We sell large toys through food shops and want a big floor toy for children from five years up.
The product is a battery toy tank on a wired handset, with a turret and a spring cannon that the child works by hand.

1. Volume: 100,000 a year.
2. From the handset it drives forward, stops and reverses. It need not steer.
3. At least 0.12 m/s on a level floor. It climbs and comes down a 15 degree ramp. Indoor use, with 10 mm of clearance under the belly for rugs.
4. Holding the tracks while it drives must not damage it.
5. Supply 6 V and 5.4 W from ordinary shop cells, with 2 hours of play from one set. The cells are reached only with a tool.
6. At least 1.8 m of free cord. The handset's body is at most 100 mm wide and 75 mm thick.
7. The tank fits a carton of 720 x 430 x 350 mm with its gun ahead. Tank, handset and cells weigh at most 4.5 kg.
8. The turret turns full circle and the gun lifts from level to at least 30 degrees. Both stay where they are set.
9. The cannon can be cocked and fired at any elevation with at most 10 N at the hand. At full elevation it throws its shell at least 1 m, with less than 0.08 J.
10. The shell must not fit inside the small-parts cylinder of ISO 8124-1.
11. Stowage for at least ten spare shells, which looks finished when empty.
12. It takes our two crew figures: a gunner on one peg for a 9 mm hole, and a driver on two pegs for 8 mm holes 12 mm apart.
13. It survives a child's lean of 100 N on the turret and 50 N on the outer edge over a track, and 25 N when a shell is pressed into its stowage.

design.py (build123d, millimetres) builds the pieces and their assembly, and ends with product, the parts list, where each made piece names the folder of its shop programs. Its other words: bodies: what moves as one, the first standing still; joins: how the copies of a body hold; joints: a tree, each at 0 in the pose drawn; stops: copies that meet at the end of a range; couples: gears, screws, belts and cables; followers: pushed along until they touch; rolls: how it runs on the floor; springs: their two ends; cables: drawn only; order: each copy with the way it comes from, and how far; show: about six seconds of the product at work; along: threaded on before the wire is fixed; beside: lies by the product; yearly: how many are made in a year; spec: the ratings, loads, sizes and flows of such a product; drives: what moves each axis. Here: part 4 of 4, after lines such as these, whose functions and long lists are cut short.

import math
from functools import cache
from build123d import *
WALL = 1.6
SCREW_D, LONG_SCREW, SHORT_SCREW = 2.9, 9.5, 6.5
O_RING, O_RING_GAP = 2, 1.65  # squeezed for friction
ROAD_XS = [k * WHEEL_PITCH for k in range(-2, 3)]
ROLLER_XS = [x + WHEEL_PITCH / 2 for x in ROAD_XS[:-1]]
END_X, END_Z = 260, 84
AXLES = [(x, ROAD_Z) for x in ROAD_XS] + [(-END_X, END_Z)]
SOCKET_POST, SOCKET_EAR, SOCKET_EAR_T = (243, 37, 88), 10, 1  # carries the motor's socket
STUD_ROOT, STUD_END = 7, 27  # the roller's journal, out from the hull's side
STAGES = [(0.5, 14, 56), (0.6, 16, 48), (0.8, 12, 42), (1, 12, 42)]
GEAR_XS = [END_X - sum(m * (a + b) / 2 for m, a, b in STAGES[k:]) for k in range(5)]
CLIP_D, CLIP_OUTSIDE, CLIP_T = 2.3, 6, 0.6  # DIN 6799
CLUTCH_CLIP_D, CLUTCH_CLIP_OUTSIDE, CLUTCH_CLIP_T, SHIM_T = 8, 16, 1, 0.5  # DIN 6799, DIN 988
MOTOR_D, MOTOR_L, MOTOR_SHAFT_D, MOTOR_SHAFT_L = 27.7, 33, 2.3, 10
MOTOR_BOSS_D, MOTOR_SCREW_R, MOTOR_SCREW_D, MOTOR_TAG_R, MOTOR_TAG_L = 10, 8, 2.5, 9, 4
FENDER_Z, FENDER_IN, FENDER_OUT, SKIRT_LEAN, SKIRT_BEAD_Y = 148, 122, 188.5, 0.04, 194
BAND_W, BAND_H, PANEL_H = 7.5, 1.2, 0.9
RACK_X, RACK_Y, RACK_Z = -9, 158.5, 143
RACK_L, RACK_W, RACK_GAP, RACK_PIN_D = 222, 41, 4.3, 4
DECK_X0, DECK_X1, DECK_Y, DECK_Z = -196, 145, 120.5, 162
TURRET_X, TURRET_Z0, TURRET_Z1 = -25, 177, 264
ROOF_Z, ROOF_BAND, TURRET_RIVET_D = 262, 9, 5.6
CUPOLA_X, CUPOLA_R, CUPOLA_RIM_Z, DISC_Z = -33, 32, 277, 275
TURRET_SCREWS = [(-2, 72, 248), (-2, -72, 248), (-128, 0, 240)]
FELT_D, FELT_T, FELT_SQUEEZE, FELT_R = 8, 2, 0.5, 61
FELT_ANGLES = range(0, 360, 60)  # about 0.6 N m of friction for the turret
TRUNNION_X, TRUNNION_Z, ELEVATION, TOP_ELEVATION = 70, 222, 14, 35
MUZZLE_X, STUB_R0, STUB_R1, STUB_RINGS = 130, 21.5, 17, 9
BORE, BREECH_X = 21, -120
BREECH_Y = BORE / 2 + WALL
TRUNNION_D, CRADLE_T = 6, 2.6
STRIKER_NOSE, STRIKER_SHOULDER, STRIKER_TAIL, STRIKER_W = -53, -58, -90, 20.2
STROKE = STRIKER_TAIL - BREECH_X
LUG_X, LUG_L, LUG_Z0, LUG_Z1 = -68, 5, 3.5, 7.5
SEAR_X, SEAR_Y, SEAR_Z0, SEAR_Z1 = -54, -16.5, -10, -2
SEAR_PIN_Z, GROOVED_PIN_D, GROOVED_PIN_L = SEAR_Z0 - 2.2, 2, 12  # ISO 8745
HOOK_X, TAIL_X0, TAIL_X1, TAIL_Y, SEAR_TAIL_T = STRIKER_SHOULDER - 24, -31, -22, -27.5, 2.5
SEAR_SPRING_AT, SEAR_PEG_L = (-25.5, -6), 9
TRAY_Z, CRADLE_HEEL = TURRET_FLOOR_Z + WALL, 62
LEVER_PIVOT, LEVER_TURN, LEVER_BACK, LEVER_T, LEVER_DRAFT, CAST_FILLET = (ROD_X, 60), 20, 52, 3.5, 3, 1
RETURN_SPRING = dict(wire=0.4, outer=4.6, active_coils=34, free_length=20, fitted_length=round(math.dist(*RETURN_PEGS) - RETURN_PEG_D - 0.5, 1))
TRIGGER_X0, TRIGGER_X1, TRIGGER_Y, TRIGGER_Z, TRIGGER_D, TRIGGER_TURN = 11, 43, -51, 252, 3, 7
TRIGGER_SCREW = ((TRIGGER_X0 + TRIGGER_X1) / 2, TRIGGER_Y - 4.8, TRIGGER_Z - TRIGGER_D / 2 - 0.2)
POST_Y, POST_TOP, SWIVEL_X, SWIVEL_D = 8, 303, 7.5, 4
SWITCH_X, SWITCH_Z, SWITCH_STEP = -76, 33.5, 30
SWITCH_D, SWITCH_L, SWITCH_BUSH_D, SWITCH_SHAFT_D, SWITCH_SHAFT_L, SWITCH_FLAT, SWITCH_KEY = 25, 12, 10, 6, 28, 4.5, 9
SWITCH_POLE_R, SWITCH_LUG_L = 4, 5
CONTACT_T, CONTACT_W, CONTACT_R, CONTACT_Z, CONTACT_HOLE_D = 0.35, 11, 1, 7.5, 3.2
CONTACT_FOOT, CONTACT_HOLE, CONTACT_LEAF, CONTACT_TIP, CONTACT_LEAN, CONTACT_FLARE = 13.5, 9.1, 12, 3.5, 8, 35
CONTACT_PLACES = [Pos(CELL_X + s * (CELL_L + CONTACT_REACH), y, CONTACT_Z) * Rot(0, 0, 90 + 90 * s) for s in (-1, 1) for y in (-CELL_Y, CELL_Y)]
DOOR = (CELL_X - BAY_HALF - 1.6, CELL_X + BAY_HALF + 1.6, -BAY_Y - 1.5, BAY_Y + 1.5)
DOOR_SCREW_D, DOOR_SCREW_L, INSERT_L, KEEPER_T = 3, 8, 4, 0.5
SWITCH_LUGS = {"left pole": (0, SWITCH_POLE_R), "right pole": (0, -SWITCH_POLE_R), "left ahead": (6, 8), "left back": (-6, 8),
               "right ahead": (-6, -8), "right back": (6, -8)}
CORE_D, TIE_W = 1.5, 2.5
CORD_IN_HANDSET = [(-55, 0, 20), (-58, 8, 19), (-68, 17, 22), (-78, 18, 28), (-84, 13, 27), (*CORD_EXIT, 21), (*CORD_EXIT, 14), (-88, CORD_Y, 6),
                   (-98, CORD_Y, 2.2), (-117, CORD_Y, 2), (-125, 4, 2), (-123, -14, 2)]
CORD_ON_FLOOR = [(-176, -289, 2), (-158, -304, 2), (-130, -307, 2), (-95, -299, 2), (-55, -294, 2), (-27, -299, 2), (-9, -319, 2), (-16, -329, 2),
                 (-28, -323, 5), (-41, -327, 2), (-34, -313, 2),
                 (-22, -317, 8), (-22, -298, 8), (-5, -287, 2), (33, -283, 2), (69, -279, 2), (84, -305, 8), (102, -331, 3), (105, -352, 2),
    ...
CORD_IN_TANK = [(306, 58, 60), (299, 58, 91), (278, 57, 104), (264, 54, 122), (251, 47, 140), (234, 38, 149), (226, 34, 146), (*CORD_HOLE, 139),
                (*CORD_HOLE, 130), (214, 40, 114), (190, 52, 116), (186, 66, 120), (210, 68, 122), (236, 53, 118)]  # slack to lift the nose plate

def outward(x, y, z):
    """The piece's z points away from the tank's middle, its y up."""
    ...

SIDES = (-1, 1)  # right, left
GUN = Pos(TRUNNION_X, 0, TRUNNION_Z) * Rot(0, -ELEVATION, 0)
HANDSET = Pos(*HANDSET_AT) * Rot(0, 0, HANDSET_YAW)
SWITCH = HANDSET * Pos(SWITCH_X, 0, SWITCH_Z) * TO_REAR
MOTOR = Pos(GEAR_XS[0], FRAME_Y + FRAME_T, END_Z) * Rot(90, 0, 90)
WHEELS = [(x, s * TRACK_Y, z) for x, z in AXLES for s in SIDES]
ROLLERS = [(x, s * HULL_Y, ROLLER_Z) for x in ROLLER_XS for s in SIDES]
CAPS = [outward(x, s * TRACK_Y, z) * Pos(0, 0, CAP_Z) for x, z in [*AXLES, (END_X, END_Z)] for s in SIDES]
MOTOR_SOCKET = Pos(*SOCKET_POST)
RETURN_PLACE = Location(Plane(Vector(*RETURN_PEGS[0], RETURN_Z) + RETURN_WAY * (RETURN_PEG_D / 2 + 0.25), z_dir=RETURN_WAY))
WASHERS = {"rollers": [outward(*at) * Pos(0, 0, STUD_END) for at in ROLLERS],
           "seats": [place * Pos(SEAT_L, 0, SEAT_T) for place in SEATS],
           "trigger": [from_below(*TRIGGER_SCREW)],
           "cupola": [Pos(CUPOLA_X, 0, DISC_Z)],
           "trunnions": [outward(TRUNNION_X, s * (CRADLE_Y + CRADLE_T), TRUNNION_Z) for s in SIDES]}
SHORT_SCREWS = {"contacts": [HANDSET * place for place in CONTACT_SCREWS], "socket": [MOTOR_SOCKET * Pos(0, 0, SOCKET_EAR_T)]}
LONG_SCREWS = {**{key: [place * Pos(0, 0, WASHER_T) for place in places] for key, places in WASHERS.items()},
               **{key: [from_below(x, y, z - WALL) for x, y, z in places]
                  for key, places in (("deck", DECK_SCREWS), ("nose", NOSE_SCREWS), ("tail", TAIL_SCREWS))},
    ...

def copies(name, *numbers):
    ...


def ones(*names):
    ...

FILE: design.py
def numbered(name, groups, *keys):
    """The names of the copies that belong to some of the groups."""
    owners = [key for key, places in groups.items() for _ in places]
    return [f"{name}-{n}" for n, key in enumerate(owners, 1) if key in keys]


def washers(*keys):
    return numbered("Washer", WASHERS, *keys)


def screws(*keys):
    return numbered("Short screw", SHORT_SCREWS, *keys) + numbered("Long screw", LONG_SCREWS, *keys)


def spot(place, *point):
    return [round(v, 3) for v in (place * Pos(*point)).position]


def way(place, *direction):
    return [round(v, 5) for v in (place * Pos(*direction)).position - place.position]


def hinge(name, on, at, axis, **more):
    return {"name": name, "type": "hinge", "on": on, "moves": name, "at": list(at), "axis": axis, **more}


def slide(name, on, at, axis, travel, **more):
    return {"name": name, "type": "slide", "on": on, "moves": name, "at": list(at), "axis": axis, "range": [0, travel], **more}


def put(names, direction=None, travel=None, **more):
    step = {"put": [names] if isinstance(names, str) else names, **more}
    return {**step, "from": direction, "travel": travel} if direction else step


def each_side(names, travel):
    """Two steps for copies that alternate between the right side and the left."""
    return [put(names[::2], RIGHT, travel), put(names[1::2], LEFT, travel)]


def lead(points, finish, d=CORE_D):
    points = [Vector(*p) for p in points]
    tangents = [((b - p).normalized() if b != p else Vector()) + ((p - a).normalized() if a != p else Vector())
                for a, p, b in zip(points[:1] + points, points, points[1:] + points[-1:])]
    return {"d": d, "finish": finish,
            "through": [["hull", [round(v, 2) for v in p], [round(v, 3) for v in t.normalized()]] for p, t in zip(points, tangents)]}


def lug(name, beyond=0):
    return spot(SWITCH, *SWITCH_LUGS[name], -SWITCH_L - SWITCH_LUG_L - beyond)


def core(side):
    """One core of the twin cord, from a pole of the switch to the plug."""
    pole, shift = "left pole" if side > 0 else "right pole", side * CORE_D / 2
    handset = [spot(HANDSET, x, y + shift, z) for x, y, z in CORD_IN_HANDSET]
    floor = [Vector(*p) + (Vector(*b) - Vector(*a)).cross(Vector(0, 0, -1)).normalized() * -shift
             for a, p, b in zip([handset[-1], *CORD_ON_FLOOR], CORD_ON_FLOOR, [*CORD_ON_FLOOR[1:], CORD_IN_TANK[0]])]
    tank = [(x + shift, y, z) for x, y, z in CORD_IN_TANK]
    plug = [spot(MOTOR_SOCKET, 0, SOCKET_EAR + 2 * side, z) for z in (19, 12)]
    return lead([lug(pole), lug(pole, 4), *handset, *map(tuple, floor), *tank, *plug], "#5c6230 plastic")


def motor_lead(side):
    """From a tag of the socket to a tag of the motor."""
    socket = [spot(MOTOR_SOCKET, x, SOCKET_EAR + 2 * side + y, z) for x, y, z in ((0, 0, -9), (-3, 2, -16), (-20, 6, -20))]
    tag = [spot(MOTOR, side * MOTOR_TAG_R, y, -MOTOR_L - MOTOR_TAG_L + 1.5) for y in (-10, -1.4)]
    return lead([*socket, *tag], "red plastic" if side > 0 else "black plastic", 1.2)


def cell_lead(contact, *lugs, finish):
    """From a near cell contact to two opposite ways of the switch."""
    foot = HANDSET * CONTACT_PLACES[contact]
    return [lead([spot(foot, 1 - CONTACT_FOOT, side * 4, CONTACT_T), spot(foot, 1 - CONTACT_FOOT, side * 4, 8), lug(name, 5), lug(name)], finish,
                 1.2) for side, name in zip(SIDES, lugs)]


GREEN, BLACK, IVORY = "#4c7030 plastic", "#17181a plastic", "#ece6d2 plastic"
UP, DOWN, LEFT, RIGHT, AHEAD, BACK = [0, 0, 1], [0, 0, -1], [0, 1, 0], [0, -1, 0], [1, 0, 0], [-1, 0, 0]
BORE_WAY, BREECH_WAY, HANDSET_END, KNOB_END = way(GUN, 1, 0, 0), way(GUN, -1, 0, 0), way(HANDSET, 1, 0, 0), way(HANDSET, -1, 0, 0)
SHELL_WAY = MUZZLE_X - STRIKER_NOSE + 10
SIDE_NAMES = ("right", "left")
WHEEL_NAMES = [f"{side} {name}" for name in [*(f"road wheel {k + 1}" for k in range(len(ROAD_XS))), "idler"] for side in SIDE_NAMES]
ROLLER_NAMES = [f"{side} roller {k + 1}" for k in range(len(ROLLER_XS)) for side in SIDE_NAMES]
GEAR_NAMES = ["motor", "first gear", "second gear", "third gear", "tracks"]
GEAR_COPIES = ones("Motor pinion", "First gear", "Second gear", "Third gear", "Output gear")
ROAD_WHEELS, RETURN_ROLLERS = copies("Road wheel", *range(1, len(WHEELS) + 1)), copies("Return roller", *range(1, len(ROLLERS) + 1))
FELT_PADS = copies("Felt pad", *range(1, len(FELT_ANGLES) + 1))
AXLE_COPIES, HUB_CAPS = copies("Axle", *range(1, len(AXLES) + 1)), copies("Hub cap", *range(1, len(CAPS) + 1))
MADE = {("HIPS", GREEN): ["Road wheel", "Drive wheel", "Right fender", "Left fender", "Shell rack", "Deck", "Nose plate", "Tail plate",
                          "Turret floor", "Turret shell", "Turret ring", "Rack bearing", "Battery door",
                          "Trigger paddle", "Right gun half", "Left gun half", "Handset base", "Handset body", "Aerial socket"],
        ("HIPS", BLACK): ["Lower hull", "Suspension panel", "Idler seat", "Return roller", "Cupola", "Gun post", "Knob"],
        ("ABS", BLACK): ["Machine gun"],
        ("ABS", "chrome"): ["Hub cap", "Lamp lens", "Twin barrels"],
        ("rubber NR", "black rubber"): ["Track", "Striker buffer"],
        ("acetal (POM)", IVORY): ["Motor pinion", "First gear", "Second gear", "Third gear", "Output gear", "Shaft bush", "Gearbox bush",
                                  "Striker", "Sear"],
        ("PA6", IVORY): ["Clutch sleeve"],
        ("aluminium A380", "aluminium"): ["Cocking lever"],
        ("LDPE", BLACK): ["Shell"],
        ("TPU", BLACK): ["Handset aerial"],
        ("free-cutting steel 11SMnPb30", "zinc steel"): ["Drive shaft"],
        ("structural steel S355", "zinc steel"): ["Axle", "Cocking rod"],
        ("cold-heading steel C10C", "steel"): ["Gear pin"],
        ("stainless spring steel 301", "stainless steel"): ["Trigger wire"],
        ("galvanised steel DX51D", "zinc steel"): ["Gearbox frame"],
        ("spring steel", "steel"): ["Clutch spring", "Firing spring", "Sear spring", "Return spring"],
        ("phosphor bronze", "bronze"): ["Cell contact"]}
PIECES = {name: {"folder": name.lower().replace(" ", "_"), "material": material, "finish": finish} for (material, finish), names in MADE.items()
          for name in names}
PIECES["Cell contact"]["flexible"] = True
MOTOR_NAME = "small brushed DC motor 360, 6 V, 7500 rpm, 4.5 mN m, 0.9 A, knurled shaft"
SWITCH_NAME = "rotary changeover switch, 2 poles, 3 positions with centre off, 2 A 12 V, M10 bush, solder lugs"

product = {
    "name": "Wired remote control toy tank",
    "yearly": 100000,
    "pieces": {
        **PIECES,
        "Motor": {"bought": MOTOR_NAME, "material": "steel", "finish": "zinc steel", "grams": 56,
                  "threads": [{"male": False, "d": MOTOR_SCREW_D, "pitch": 0.45, "from": [s * MOTOR_SCREW_R, 0, 0], "to": [s * MOTOR_SCREW_R, 0, -4]}
                              for s in SIDES]},
        "Motor shaft": {"bought": MOTOR_NAME, "material": "steel", "finish": "steel", "grams": 0.5},
        "Capacitor": {"bought": "ceramic disc capacitor 100 nF 50 V", "material": "ceramic", "finish": "#c8862c plastic", "grams": 0.2},
        "Fuse": {"bought": "resettable fuse, 0.9 A hold, 1.8 A trip, 16 V, radial leads", "material": "plastic", "finish": "#d8b62c plastic", "grams": 0.5},
        "Switch": {"bought": SWITCH_NAME, "material": "plastic", "finish": "black plastic", "grams": 10,
                   "threads": [{"male": True, "d": SWITCH_BUSH_D, "pitch": 0.75, "from": [0, 0, 7], "to": [0, 0, 0]}]},
        "Switch shaft": {"bought": SWITCH_NAME, "material": "plastic", "finish": "black plastic", "grams": 2},
        "Switch nut": {"bought": "panel nut M10 x 0.75, 13 across flats", "material": "brass", "finish": "nickel", "grams": 1.2,
                       "threads": [{"male": False, "d": SWITCH_BUSH_D, "pitch": 0.75, "from": [0, 0, 0], "to": [0, 0, 2]}]},
        "D cell": {"bought": "zinc-carbon battery cell D (IEC R20), 1.5 V, 5 Ah", "material": "steel", "finish": "#b8281e paint", "grams": 95},
        "Door screw": {"bought": f"ISO7045 M{DOOR_SCREW_D}x{DOOR_SCREW_L}"},
        "Door insert": {"bought": f"INSERT M{DOOR_SCREW_D}x{INSERT_L}"},
        "Retaining washer": {"bought": f"nylon retaining washer for captive screws, M{DOOR_SCREW_D}, 6 x {KEEPER_T}", "material": "pa66",
                             "finish": "natural white nylon", "grams": 0.02,
                             "threads": [{"male": False, "d": DOOR_SCREW_D, "pitch": 0.5, "from": [0, 0, 0], "to": [0, 0, KEEPER_T]}]},
        "Motor screw": {"bought": "ISO7045 M2.5x4"},
        "Spring washer": {"bought": "DIN137 M2.5"},
        "Felt pad": {"bought": f"self-adhesive felt pad {FELT_D} x {FELT_T}", "material": "felt", "finish": "grey felt", "grams": 0.03},
        "Sear pin": {"bought": f"grooved pin ISO 8745 {GROOVED_PIN_D} x {GROOVED_PIN_L}, steel", "material": "steel", "finish": "steel", "grams": 0.3},
        "Long screw": {"bought": f"TAPPING {SCREW_D}x{LONG_SCREW}"},
        "Short screw": {"bought": f"TAPPING {SCREW_D}x{SHORT_SCREW}"},
        "Washer": {"bought": "large or penny washer ISO7093 M3, 9 x 0.8, zinc steel", "material": "mild steel", "finish": "zinc steel",
                   "grams": 0.35},
        "Cable tie": {"bought": "miniature nylon tie, 2.5 wide, as a cord anchor", "material": "pa66", "finish": "natural white nylon", "grams": 0.1},
        "Clutch washer": {"bought": f"shim ring DIN 988 10 x 16 x {SHIM_T}, steel", "material": "steel", "finish": "steel", "grams": 0.5},
        "Clutch clip": {"bought": f"DIN6799 {CLUTCH_CLIP_D}"},
        **{name: {"bought": "keyed wire-to-wire connector, plug and screw-mounted socket, 2 pins, 4 mm pitch, 3 A 50 V", "material": "pa66",
                  "finish": "natural white nylon", "grams": 0.7} for name in ("Motor socket", "Cord plug")},
        "E-clip": {"bought": f"DIN6799 {CLIP_D}"},
        "Rack O-ring": {"bought": f"ORING {RACK_PIN_D}x{O_RING}"},
        **{name: {"bought": f"ORING {TRUNNION_D}x{O_RING}"} for name in ("Trunnion O-ring", "Cupola O-ring")}},
    "bodies": {
        "hull": ones("Lower hull"),
        "tracks": [*ones("Drive shaft", "Clutch sleeve", "Output gear", "Clutch spring", "Clutch washer", "Clutch clip"),
                   *copies("Shaft bush", 1, 2), *copies("Drive wheel", 1, 2), *HUB_CAPS[-2:]],
        "motor": ones("Motor shaft", "Motor pinion"),
        **{name: [copy] for name, copy in zip(GEAR_NAMES[1:4] + WHEEL_NAMES + ROLLER_NAMES, GEAR_COPIES[1:4] + ROAD_WHEELS + RETURN_ROLLERS)},
        "turret": [*ones("Turret floor", "Turret shell", "Turret ring", "Cupola O-ring", "Return spring"), *FELT_PADS, *washers("trigger", "cupola"),
                   *screws("trigger", "cupola", "turret", "ring")],
        "gun": [*ones("Right gun half", "Left gun half", "Firing spring", "Striker buffer", "Sear spring", "Sear pin"),
                *copies("Trunnion O-ring", 1, 2), *washers("trunnions"), *screws("trunnions")],
        "striker": ones("Striker"), "sear": ones("Sear"), "shell": ones("Shell"),
        "cocking rod": ones("Cocking lever", "Cocking rod"), "trigger": ones("Trigger wire", "Trigger paddle"),
        "cupola": ones("Cupola", "Gun post"), "machine gun": ones("Machine gun", "Twin barrels"),
        **{f"{side} rack": [f"Shell rack-{n}", *copies("Rack O-ring", 2 * n - 1, 2 * n)] for n, side in enumerate(SIDE_NAMES, 1)},
        "knob": ones("Switch shaft", "Knob")},
    "joins": [
        *[[panel, "Lower hull-1", "glue"] for panel in copies("Suspension panel", 1, 2)],
        *[[cap, [*AXLE_COPIES, "Drive shaft-1"][k // 2], "press"] for k, cap in enumerate(HUB_CAPS)],
        *[[felt, "Turret ring-1", "glue"] for felt in FELT_PADS],
        ["Motor pinion-1", "Motor shaft-1", "press"], ["Capacitor-1", "Motor-1", "solder"],
        ["Lamp lens-1", "Right fender-1", "glue"], ["Lamp lens-2", "Left fender-1", "glue"],
        ["Left gun half-1", "Right gun half-1", "glue"], ["Sear pin-1", "Right gun half-1", "press"],
        ["Striker buffer-1", "Right gun half-1", "glue"],
        ["Cocking rod-1", "Cocking lever-1", "press"], ["Trigger paddle-1", "Trigger wire-1", "glue"],
        ["Gun post-1", "Cupola-1", "glue"], ["Twin barrels-1", "Machine gun-1", "glue"],
        ["Knob-1", "Switch shaft-1", "glue"], ["Aerial socket-1", "Handset body-1", "glue"], ["Handset aerial-1", "Aerial socket-1", "snap"],
        ["Door insert-1", "Handset base-1", "press"], *[["Fuse-1", contact, "solder"] for contact in copies("Cell contact", 3, 4)]],
    "joints": [
        *[hinge(name, "hull", (x, 0, END_Z), LEFT) for name, x in zip(GEAR_NAMES[::-1], GEAR_XS[::-1])],
        *[hinge(name, "hull", at, LEFT)
          for name, at in zip(WHEEL_NAMES + ROLLER_NAMES, WHEELS + [spot(outward(*at), 0, 0, STUD_END - 10) for at in ROLLERS])],
        hinge("turret", "hull", (TURRET_X, 0, DECK_Z), UP, holds_by=["Felt pad-1", "Deck-1"]),
        hinge("gun", "turret", (TRUNNION_X, 0, TRUNNION_Z), RIGHT, range=[-ELEVATION, TOP_ELEVATION - ELEVATION],
              holds_by=["Trunnion O-ring-1", "Turret floor-1"]),
        hinge("cocking rod", "turret", (*LEVER_PIVOT, TRAY_Z + 3), DOWN, range=[0, LEVER_TURN]),
        hinge("trigger", "turret", (TRIGGER_SCREW[0], TRIGGER_Y, TRIGGER_Z), AHEAD, range=[0, TRIGGER_TURN], holds_by="hand"),
        slide("striker", "gun", spot(GUN, LUG_X, 0, 0), BREECH_WAY, STROKE),
        hinge("sear", "gun", spot(GUN, SEAR_X, SEAR_Y, (SEAR_Z0 + SEAR_Z1) / 2), way(GUN, 0, 0, 1), range=[-7, 11]),
        slide("shell", "gun", spot(GUN, STRIKER_NOSE, 0, 0), BORE_WAY, SHELL_WAY, loose=True),
        hinge("cupola", "turret", (CUPOLA_X, 0, DISC_Z), UP, holds_by=["Cupola O-ring-1", "Cupola-1"]),
        hinge("machine gun", "cupola", (SWIVEL_X, 0, POST_TOP), UP, lifts_off=True),
        *[hinge(f"{side} rack", "hull", (RACK_X, s * RACK_Y, RACK_Z), AHEAD, holds_by=[f"Rack O-ring-{2 * n}", f"Rack bearing-{2 * n}"])
          for n, side, s in zip((1, 2), SIDE_NAMES, SIDES)],
        hinge("knob", "hull", spot(SWITCH, 0, 0, 0), KNOB_END, range=[-SWITCH_STEP, SWITCH_STEP], holds_by=["Switch shaft-1", "Switch-1"])],
    "stops": [
        {"joint": "gun", "at": -ELEVATION, "between": ["Right gun half-1", "Turret shell-1"]},
        {"joint": "gun", "at": TOP_ELEVATION - ELEVATION, "between": ["Right gun half-1", "Turret shell-1"]},
        {"joint": "cocking rod", "at": 0, "between": ["Cocking lever-1", "Turret floor-1"]},
        {"joint": "cocking rod", "at": LEVER_TURN, "between": ["Cocking rod-1", "Turret floor-1"]},
        {"joint": "striker", "at": 0, "between": ["Striker-1", "Striker buffer-1"]},
        {"joint": "striker", "at": STROKE, "between": ["Striker-1", "Left gun half-1"]},
        {"joint": "trigger", "at": 0, "between": ["Trigger wire-1", "Turret shell-1"]},
        {"joint": "trigger", "at": TRIGGER_TURN, "between": ["Trigger wire-1", "Turret floor-1"]}],
    "couples": [
        *[{"follows": GEAR_NAMES[k], "drive": GEAR_NAMES[k + 1], "ratio": -wheel / pinion, "between": GEAR_COPIES[k:k + 2]}
          for k, (_, pinion, wheel) in reversed(list(enumerate(STAGES)))],
        *[{"follows": name, "drive": "tracks", "between": [copy, f"Drive wheel-{k % 2 + 1}"], "belt": f"Track-{k % 2 + 1}"}
          for k, (name, copy) in enumerate(zip(WHEEL_NAMES + ROLLER_NAMES, ROAD_WHEELS + RETURN_ROLLERS))]],
    "followers": [
        {"joint": "striker", "between": ["Striker-1", "Cocking lever-1", "Sear-1"], "toward": -1},
        {"joint": "sear", "between": ["Sear-1", "Striker-1", "Trigger wire-1"], "toward": -1}],
    "springs": [
        {"copy": "Firing spring-1", "from": ["gun", spot(GUN, BREECH_X, 0, 0)], "to": ["striker", spot(GUN, STRIKER_SHOULDER - WALL, 0, 0)]},
        {"copy": "Sear spring-1", "from": ["gun", spot(GUN, SEAR_SPRING_AT[0], -BREECH_Y, SEAR_SPRING_AT[1])],
         "to": ["sear", spot(GUN, SEAR_SPRING_AT[0], TAIL_Y, SEAR_SPRING_AT[1])]},
        {"copy": "Return spring-1", "from": ["cocking rod", spot(RETURN_PLACE, 0, 0, 0)],
         "to": ["turret", spot(RETURN_PLACE, 0, 0, RETURN_SPRING["fitted_length"])]}],
    # The road wheels roll on the tracks, which the drive wheels pull and which alone touch the floor
    "rolls": {"along": AHEAD, "wheels": [[name, copy] for name, copy in zip(WHEEL_NAMES[:-2], ROAD_WHEELS)], "driven_by": WHEEL_NAMES[0]},
    # Rated: the motor's 4.5 mN m through 147:1 at 70 %. Peak: where the clutch begins to slip.
    "drives": [{"joint": "tracks", "by": ["Motor-1", "Motor shaft-1"], "rated": 0.45, "peak": 0.7, "speed": 246}],
    # Supply: one rail, 6 V from four D cells in series in the handset; 0.9 A at full load. The resettable fuse that links the two pairs of cells
    # holds that, and opens when the motor labours on against the clutch at 1.4 to 1.8 A.
    # Motor: no driver; the changeover switch feeds it either way round through the twin cord and a keyed plug, and its centre position is the stop. The capacitor lies across its tags.
    # There is no brake, encoder, sensor, fan or board.
    "cables": [core(-1), core(1), motor_lead(-1), motor_lead(1), *cell_lead(0, "left ahead", "right back", finish="red plastic"),
               *cell_lead(1, "right ahead", "left back", finish="black plastic")],
    "beside": ones("Handset base"),
    "order": [
        put("Lower hull-1"),
        *each_side(copies("Suspension panel", 1, 2), 20), *each_side(RETURN_ROLLERS, 35), *each_side(washers("rollers"), 15),
        *each_side(screws("rollers"), 20),
        {"group": "gearbox", "steps": [
            put("Gearbox frame-1"),
            {"group": "motor", "steps": [put(ones("Motor", "Motor shaft")), put("Motor pinion-1", RIGHT, 15), put("Capacitor-1", LEFT, 10)]},
            put("@motor", LEFT, 20), put(copies("Spring washer", 1, 2), RIGHT, 60), put(copies("Motor screw", 1, 2), RIGHT, 60),
            *[step for n in (1, 2, 3)
              for step in (put(GEAR_COPIES[n], path=[[3, 0, 0], [0, 0, 45]]), put(f"Gear pin-{n}", RIGHT, 40), put(f"E-clip-{n}", UP, 25))],
            {"group": "clutch", "steps": [put("Clutch sleeve-1"), *[put(copy, LEFT, 35) for copy in ones("Output gear", "Clutch spring", "Clutch washer")],
                                          put("Clutch clip-1", UP, 25)]},
            put("@clutch", AHEAD, 35), *each_side(copies("Gearbox bush", 1, 2), 10)]},
        put("@gearbox", UP, 110), put(screws("gearbox"), UP, 110), put("Motor socket-1", UP, 70), put(screws("socket"), UP, 70),
        put("Drive shaft-1", LEFT, 370), *each_side(copies("Shaft bush", 1, 2), 65),
        *each_side(copies("Idler seat", 1, 2), 15), *each_side(washers("seats"), 15), *each_side(screws("seats"), 20),
        put(AXLE_COPIES, LEFT, 370), *each_side(ROAD_WHEELS + copies("Drive wheel", 1, 2), 60), *each_side(HUB_CAPS, 20),
        # With the idler forward each track is worked over its wheels; the seats are then set back until it is taut
        put(copies("Track", 1, 2), in_place="wound"),
        *[{"group": f"{side} fender", "steps": [
            put(f"{side.title()} fender-1"),
            {"group": f"{side} rack",
             "steps": [put(f"Shell rack-{n}"),
                       *[put(f"{name}-{2 * n - k}", end, 20) for name in ("Rack O-ring", "Rack bearing") for k, end in ((1, BACK), (0, AHEAD))]]},
            put(f"@{side} rack", DOWN, 90), put(screws(f"{side} rack"), DOWN, 70),
            put(f"Lamp lens-{n}", BACK, 12)]} for n, side in enumerate(SIDE_NAMES, 1)],
        put("@right fender", UP, 110), put("@left fender", UP, 110),
        put("Tail plate-1", UP, 90), put(screws("tail"), DOWN, 140),
        {"group": "gun", "steps": [
            put("Right gun half-1"), put("Striker buffer-1", RIGHT, 10), put("Striker-1", BREECH_WAY, 140), put("Firing spring-1", BREECH_WAY, 65),
            put("Left gun half-1", LEFT, 20),
            put("Sear spring-1", RIGHT, 15), put("Sear-1", RIGHT, 25), put("Sear pin-1", way(GUN, 0, 0, -1), 20),
            *each_side(copies("Trunnion O-ring", 1, 2), 10)]},
        {"group": "turret roof", "steps": [
            put("Turret shell-1"),
            put("Trigger wire-1", path=[[0, 0, -13], [0, 45, 0], [0, 0, -90]]), put(washers("trigger"), DOWN, 90), put(screws("trigger"), DOWN, 90),
            put("Trigger paddle-1", RIGHT, 30),
            {"group": "cupola", "steps": [put("Cupola-1"), put("Gun post-1", UP, 10)]},
            put("Cupola O-ring-1", UP, 20), put("@cupola", UP, 20), put(washers("cupola"), UP, 40), put(screws("cupola"), UP, 40)]},
        {"group": "turret", "steps": [
            put("Turret floor-1"),
            {"group": "cocking lever", "steps": [put("Cocking lever-1"), put("Cocking rod-1", RIGHT, 20)]},
            put("@cocking lever", UP, 80), put("Return spring-1", UP, 30),
            put("@gun", UP, 90), *each_side(washers("trunnions"), 15), *each_side(screws("trunnions"), 15),
            put("@turret roof", path=[[0, 0, 15], [-15, 0, 40], [0, 0, 60]]), put(screws("turret"), DOWN, 100)]},
        {"group": "turret ring", "steps": [put("Turret ring-1"), put(FELT_PADS, UP, 10)]},
        {"group": "deck", "steps": [put("Deck-1"), put("@turret", UP, 20), put("@turret ring", DOWN, 30), put(screws("ring"), DOWN, 30)]},
        put("@deck", UP, 50), put(screws("deck"), DOWN, 140),
        {"group": "machine gun", "steps": [put("Machine gun-1"), put("Twin barrels-1", DOWN, 30)]},
        put("@machine gun", UP, 30),
        put("Shell-1", BORE_WAY, SHELL_WAY),  # in play it is dropped through the roof's trough into the cocked breech

        {"group": "handset", "steps": [
            put("Handset base-1"), put("Door insert-1", UP, 45), put(copies("Cell contact", 1, 2, 3, 4), UP, 45), put(screws("contacts"), UP, 45), put("Fuse-1", UP, 30),
            put(ones("Switch", "Switch shaft"), UP, 30), put("Switch nut-1", KNOB_END, 35), put("Knob-1", KNOB_END, 25),
            put("Cable tie-2", in_place="tied"),
            {"group": "handset body",
             "steps": [put("Handset body-1"), put("Aerial socket-1", HANDSET_END, 10), put("Handset aerial-1", HANDSET_END, 20)]},
            put("@handset body", UP, 70), put(screws("handset"), DOWN, 45),
            *[put(cell, DOWN, 45) for cell in copies("D cell", 1, 2, 3, 4)],
            {"group": "battery door", "steps": [put("Battery door-1"), put("Door screw-1", DOWN, 15), put("Retaining washer-1", UP, 10)]},
            put("@battery door", turn={"at": spot(HANDSET, DOOR[1], 0, WALL), "axis": way(HANDSET, 0, -1, 0), "angle": 8},
                path=[way(HANDSET, -5, 0, -0.7), [0, 0, -20]])]},
        # Handset, cord and nose plate are wired on the bench and come last
        put("@handset", RIGHT, 50), put("Cord plug-1", UP, 60), put("Cable tie-1", in_place="tied"),
        put("Nose plate-1", path=[[0, 0, 20], [180, 0, 0]]), put(screws("nose"), DOWN, 140)],
    "show": [
        {"move": {"knob": SWITCH_STEP}, "seconds": 0.3}, {"move": {"tracks": 360}, "seconds": 1.5, "steady": True},
        {"move": {"knob": -SWITCH_STEP}, "seconds": 0.3},
        {"move": {"tracks": 0}, "seconds": 1.5, "steady": True},
        {"move": {"knob": 0, "turret": -60, "gun": 12, "cupola": 45, "machine gun": 40}, "seconds": 1.2},
        {"move": {"cocking rod": LEVER_TURN}, "seconds": 0.6}, {"move": {"cocking rod": 0}, "seconds": 0.3},
        {"move": {"trigger": TRIGGER_TURN, "shell": SHELL_WAY}, "seconds": 0.3}],
    # The mass is an estimate: 2.5 kg for the tank and 0.75 kg for the handset with its cells. As drawn, the two weigh 3.7 kg.
    # Loads: a child leans on the turret or a fender, and presses a shell into a rack.
    "spec": {"grams": 3250, "volts": 6, "watts": 5.4, "run_hours": 2,
             "loads": [{"on": "Turret shell-1", "newtons": 100, "way": DOWN, "at": [TURRET_SCREWS[0][0], TURRET_SCREWS[0][1], ROOF_Z]},
                       {"on": "Left fender-1", "newtons": 50, "way": DOWN, "at": [RACK_X, FENDER_OUT - BAND_W / 2, FENDER_Z]},
                       {"on": "Shell rack-2", "newtons": 25, "way": DOWN, "at": [RACK_X, RACK_Y, RACK_Z + WALL / 2]}]}}
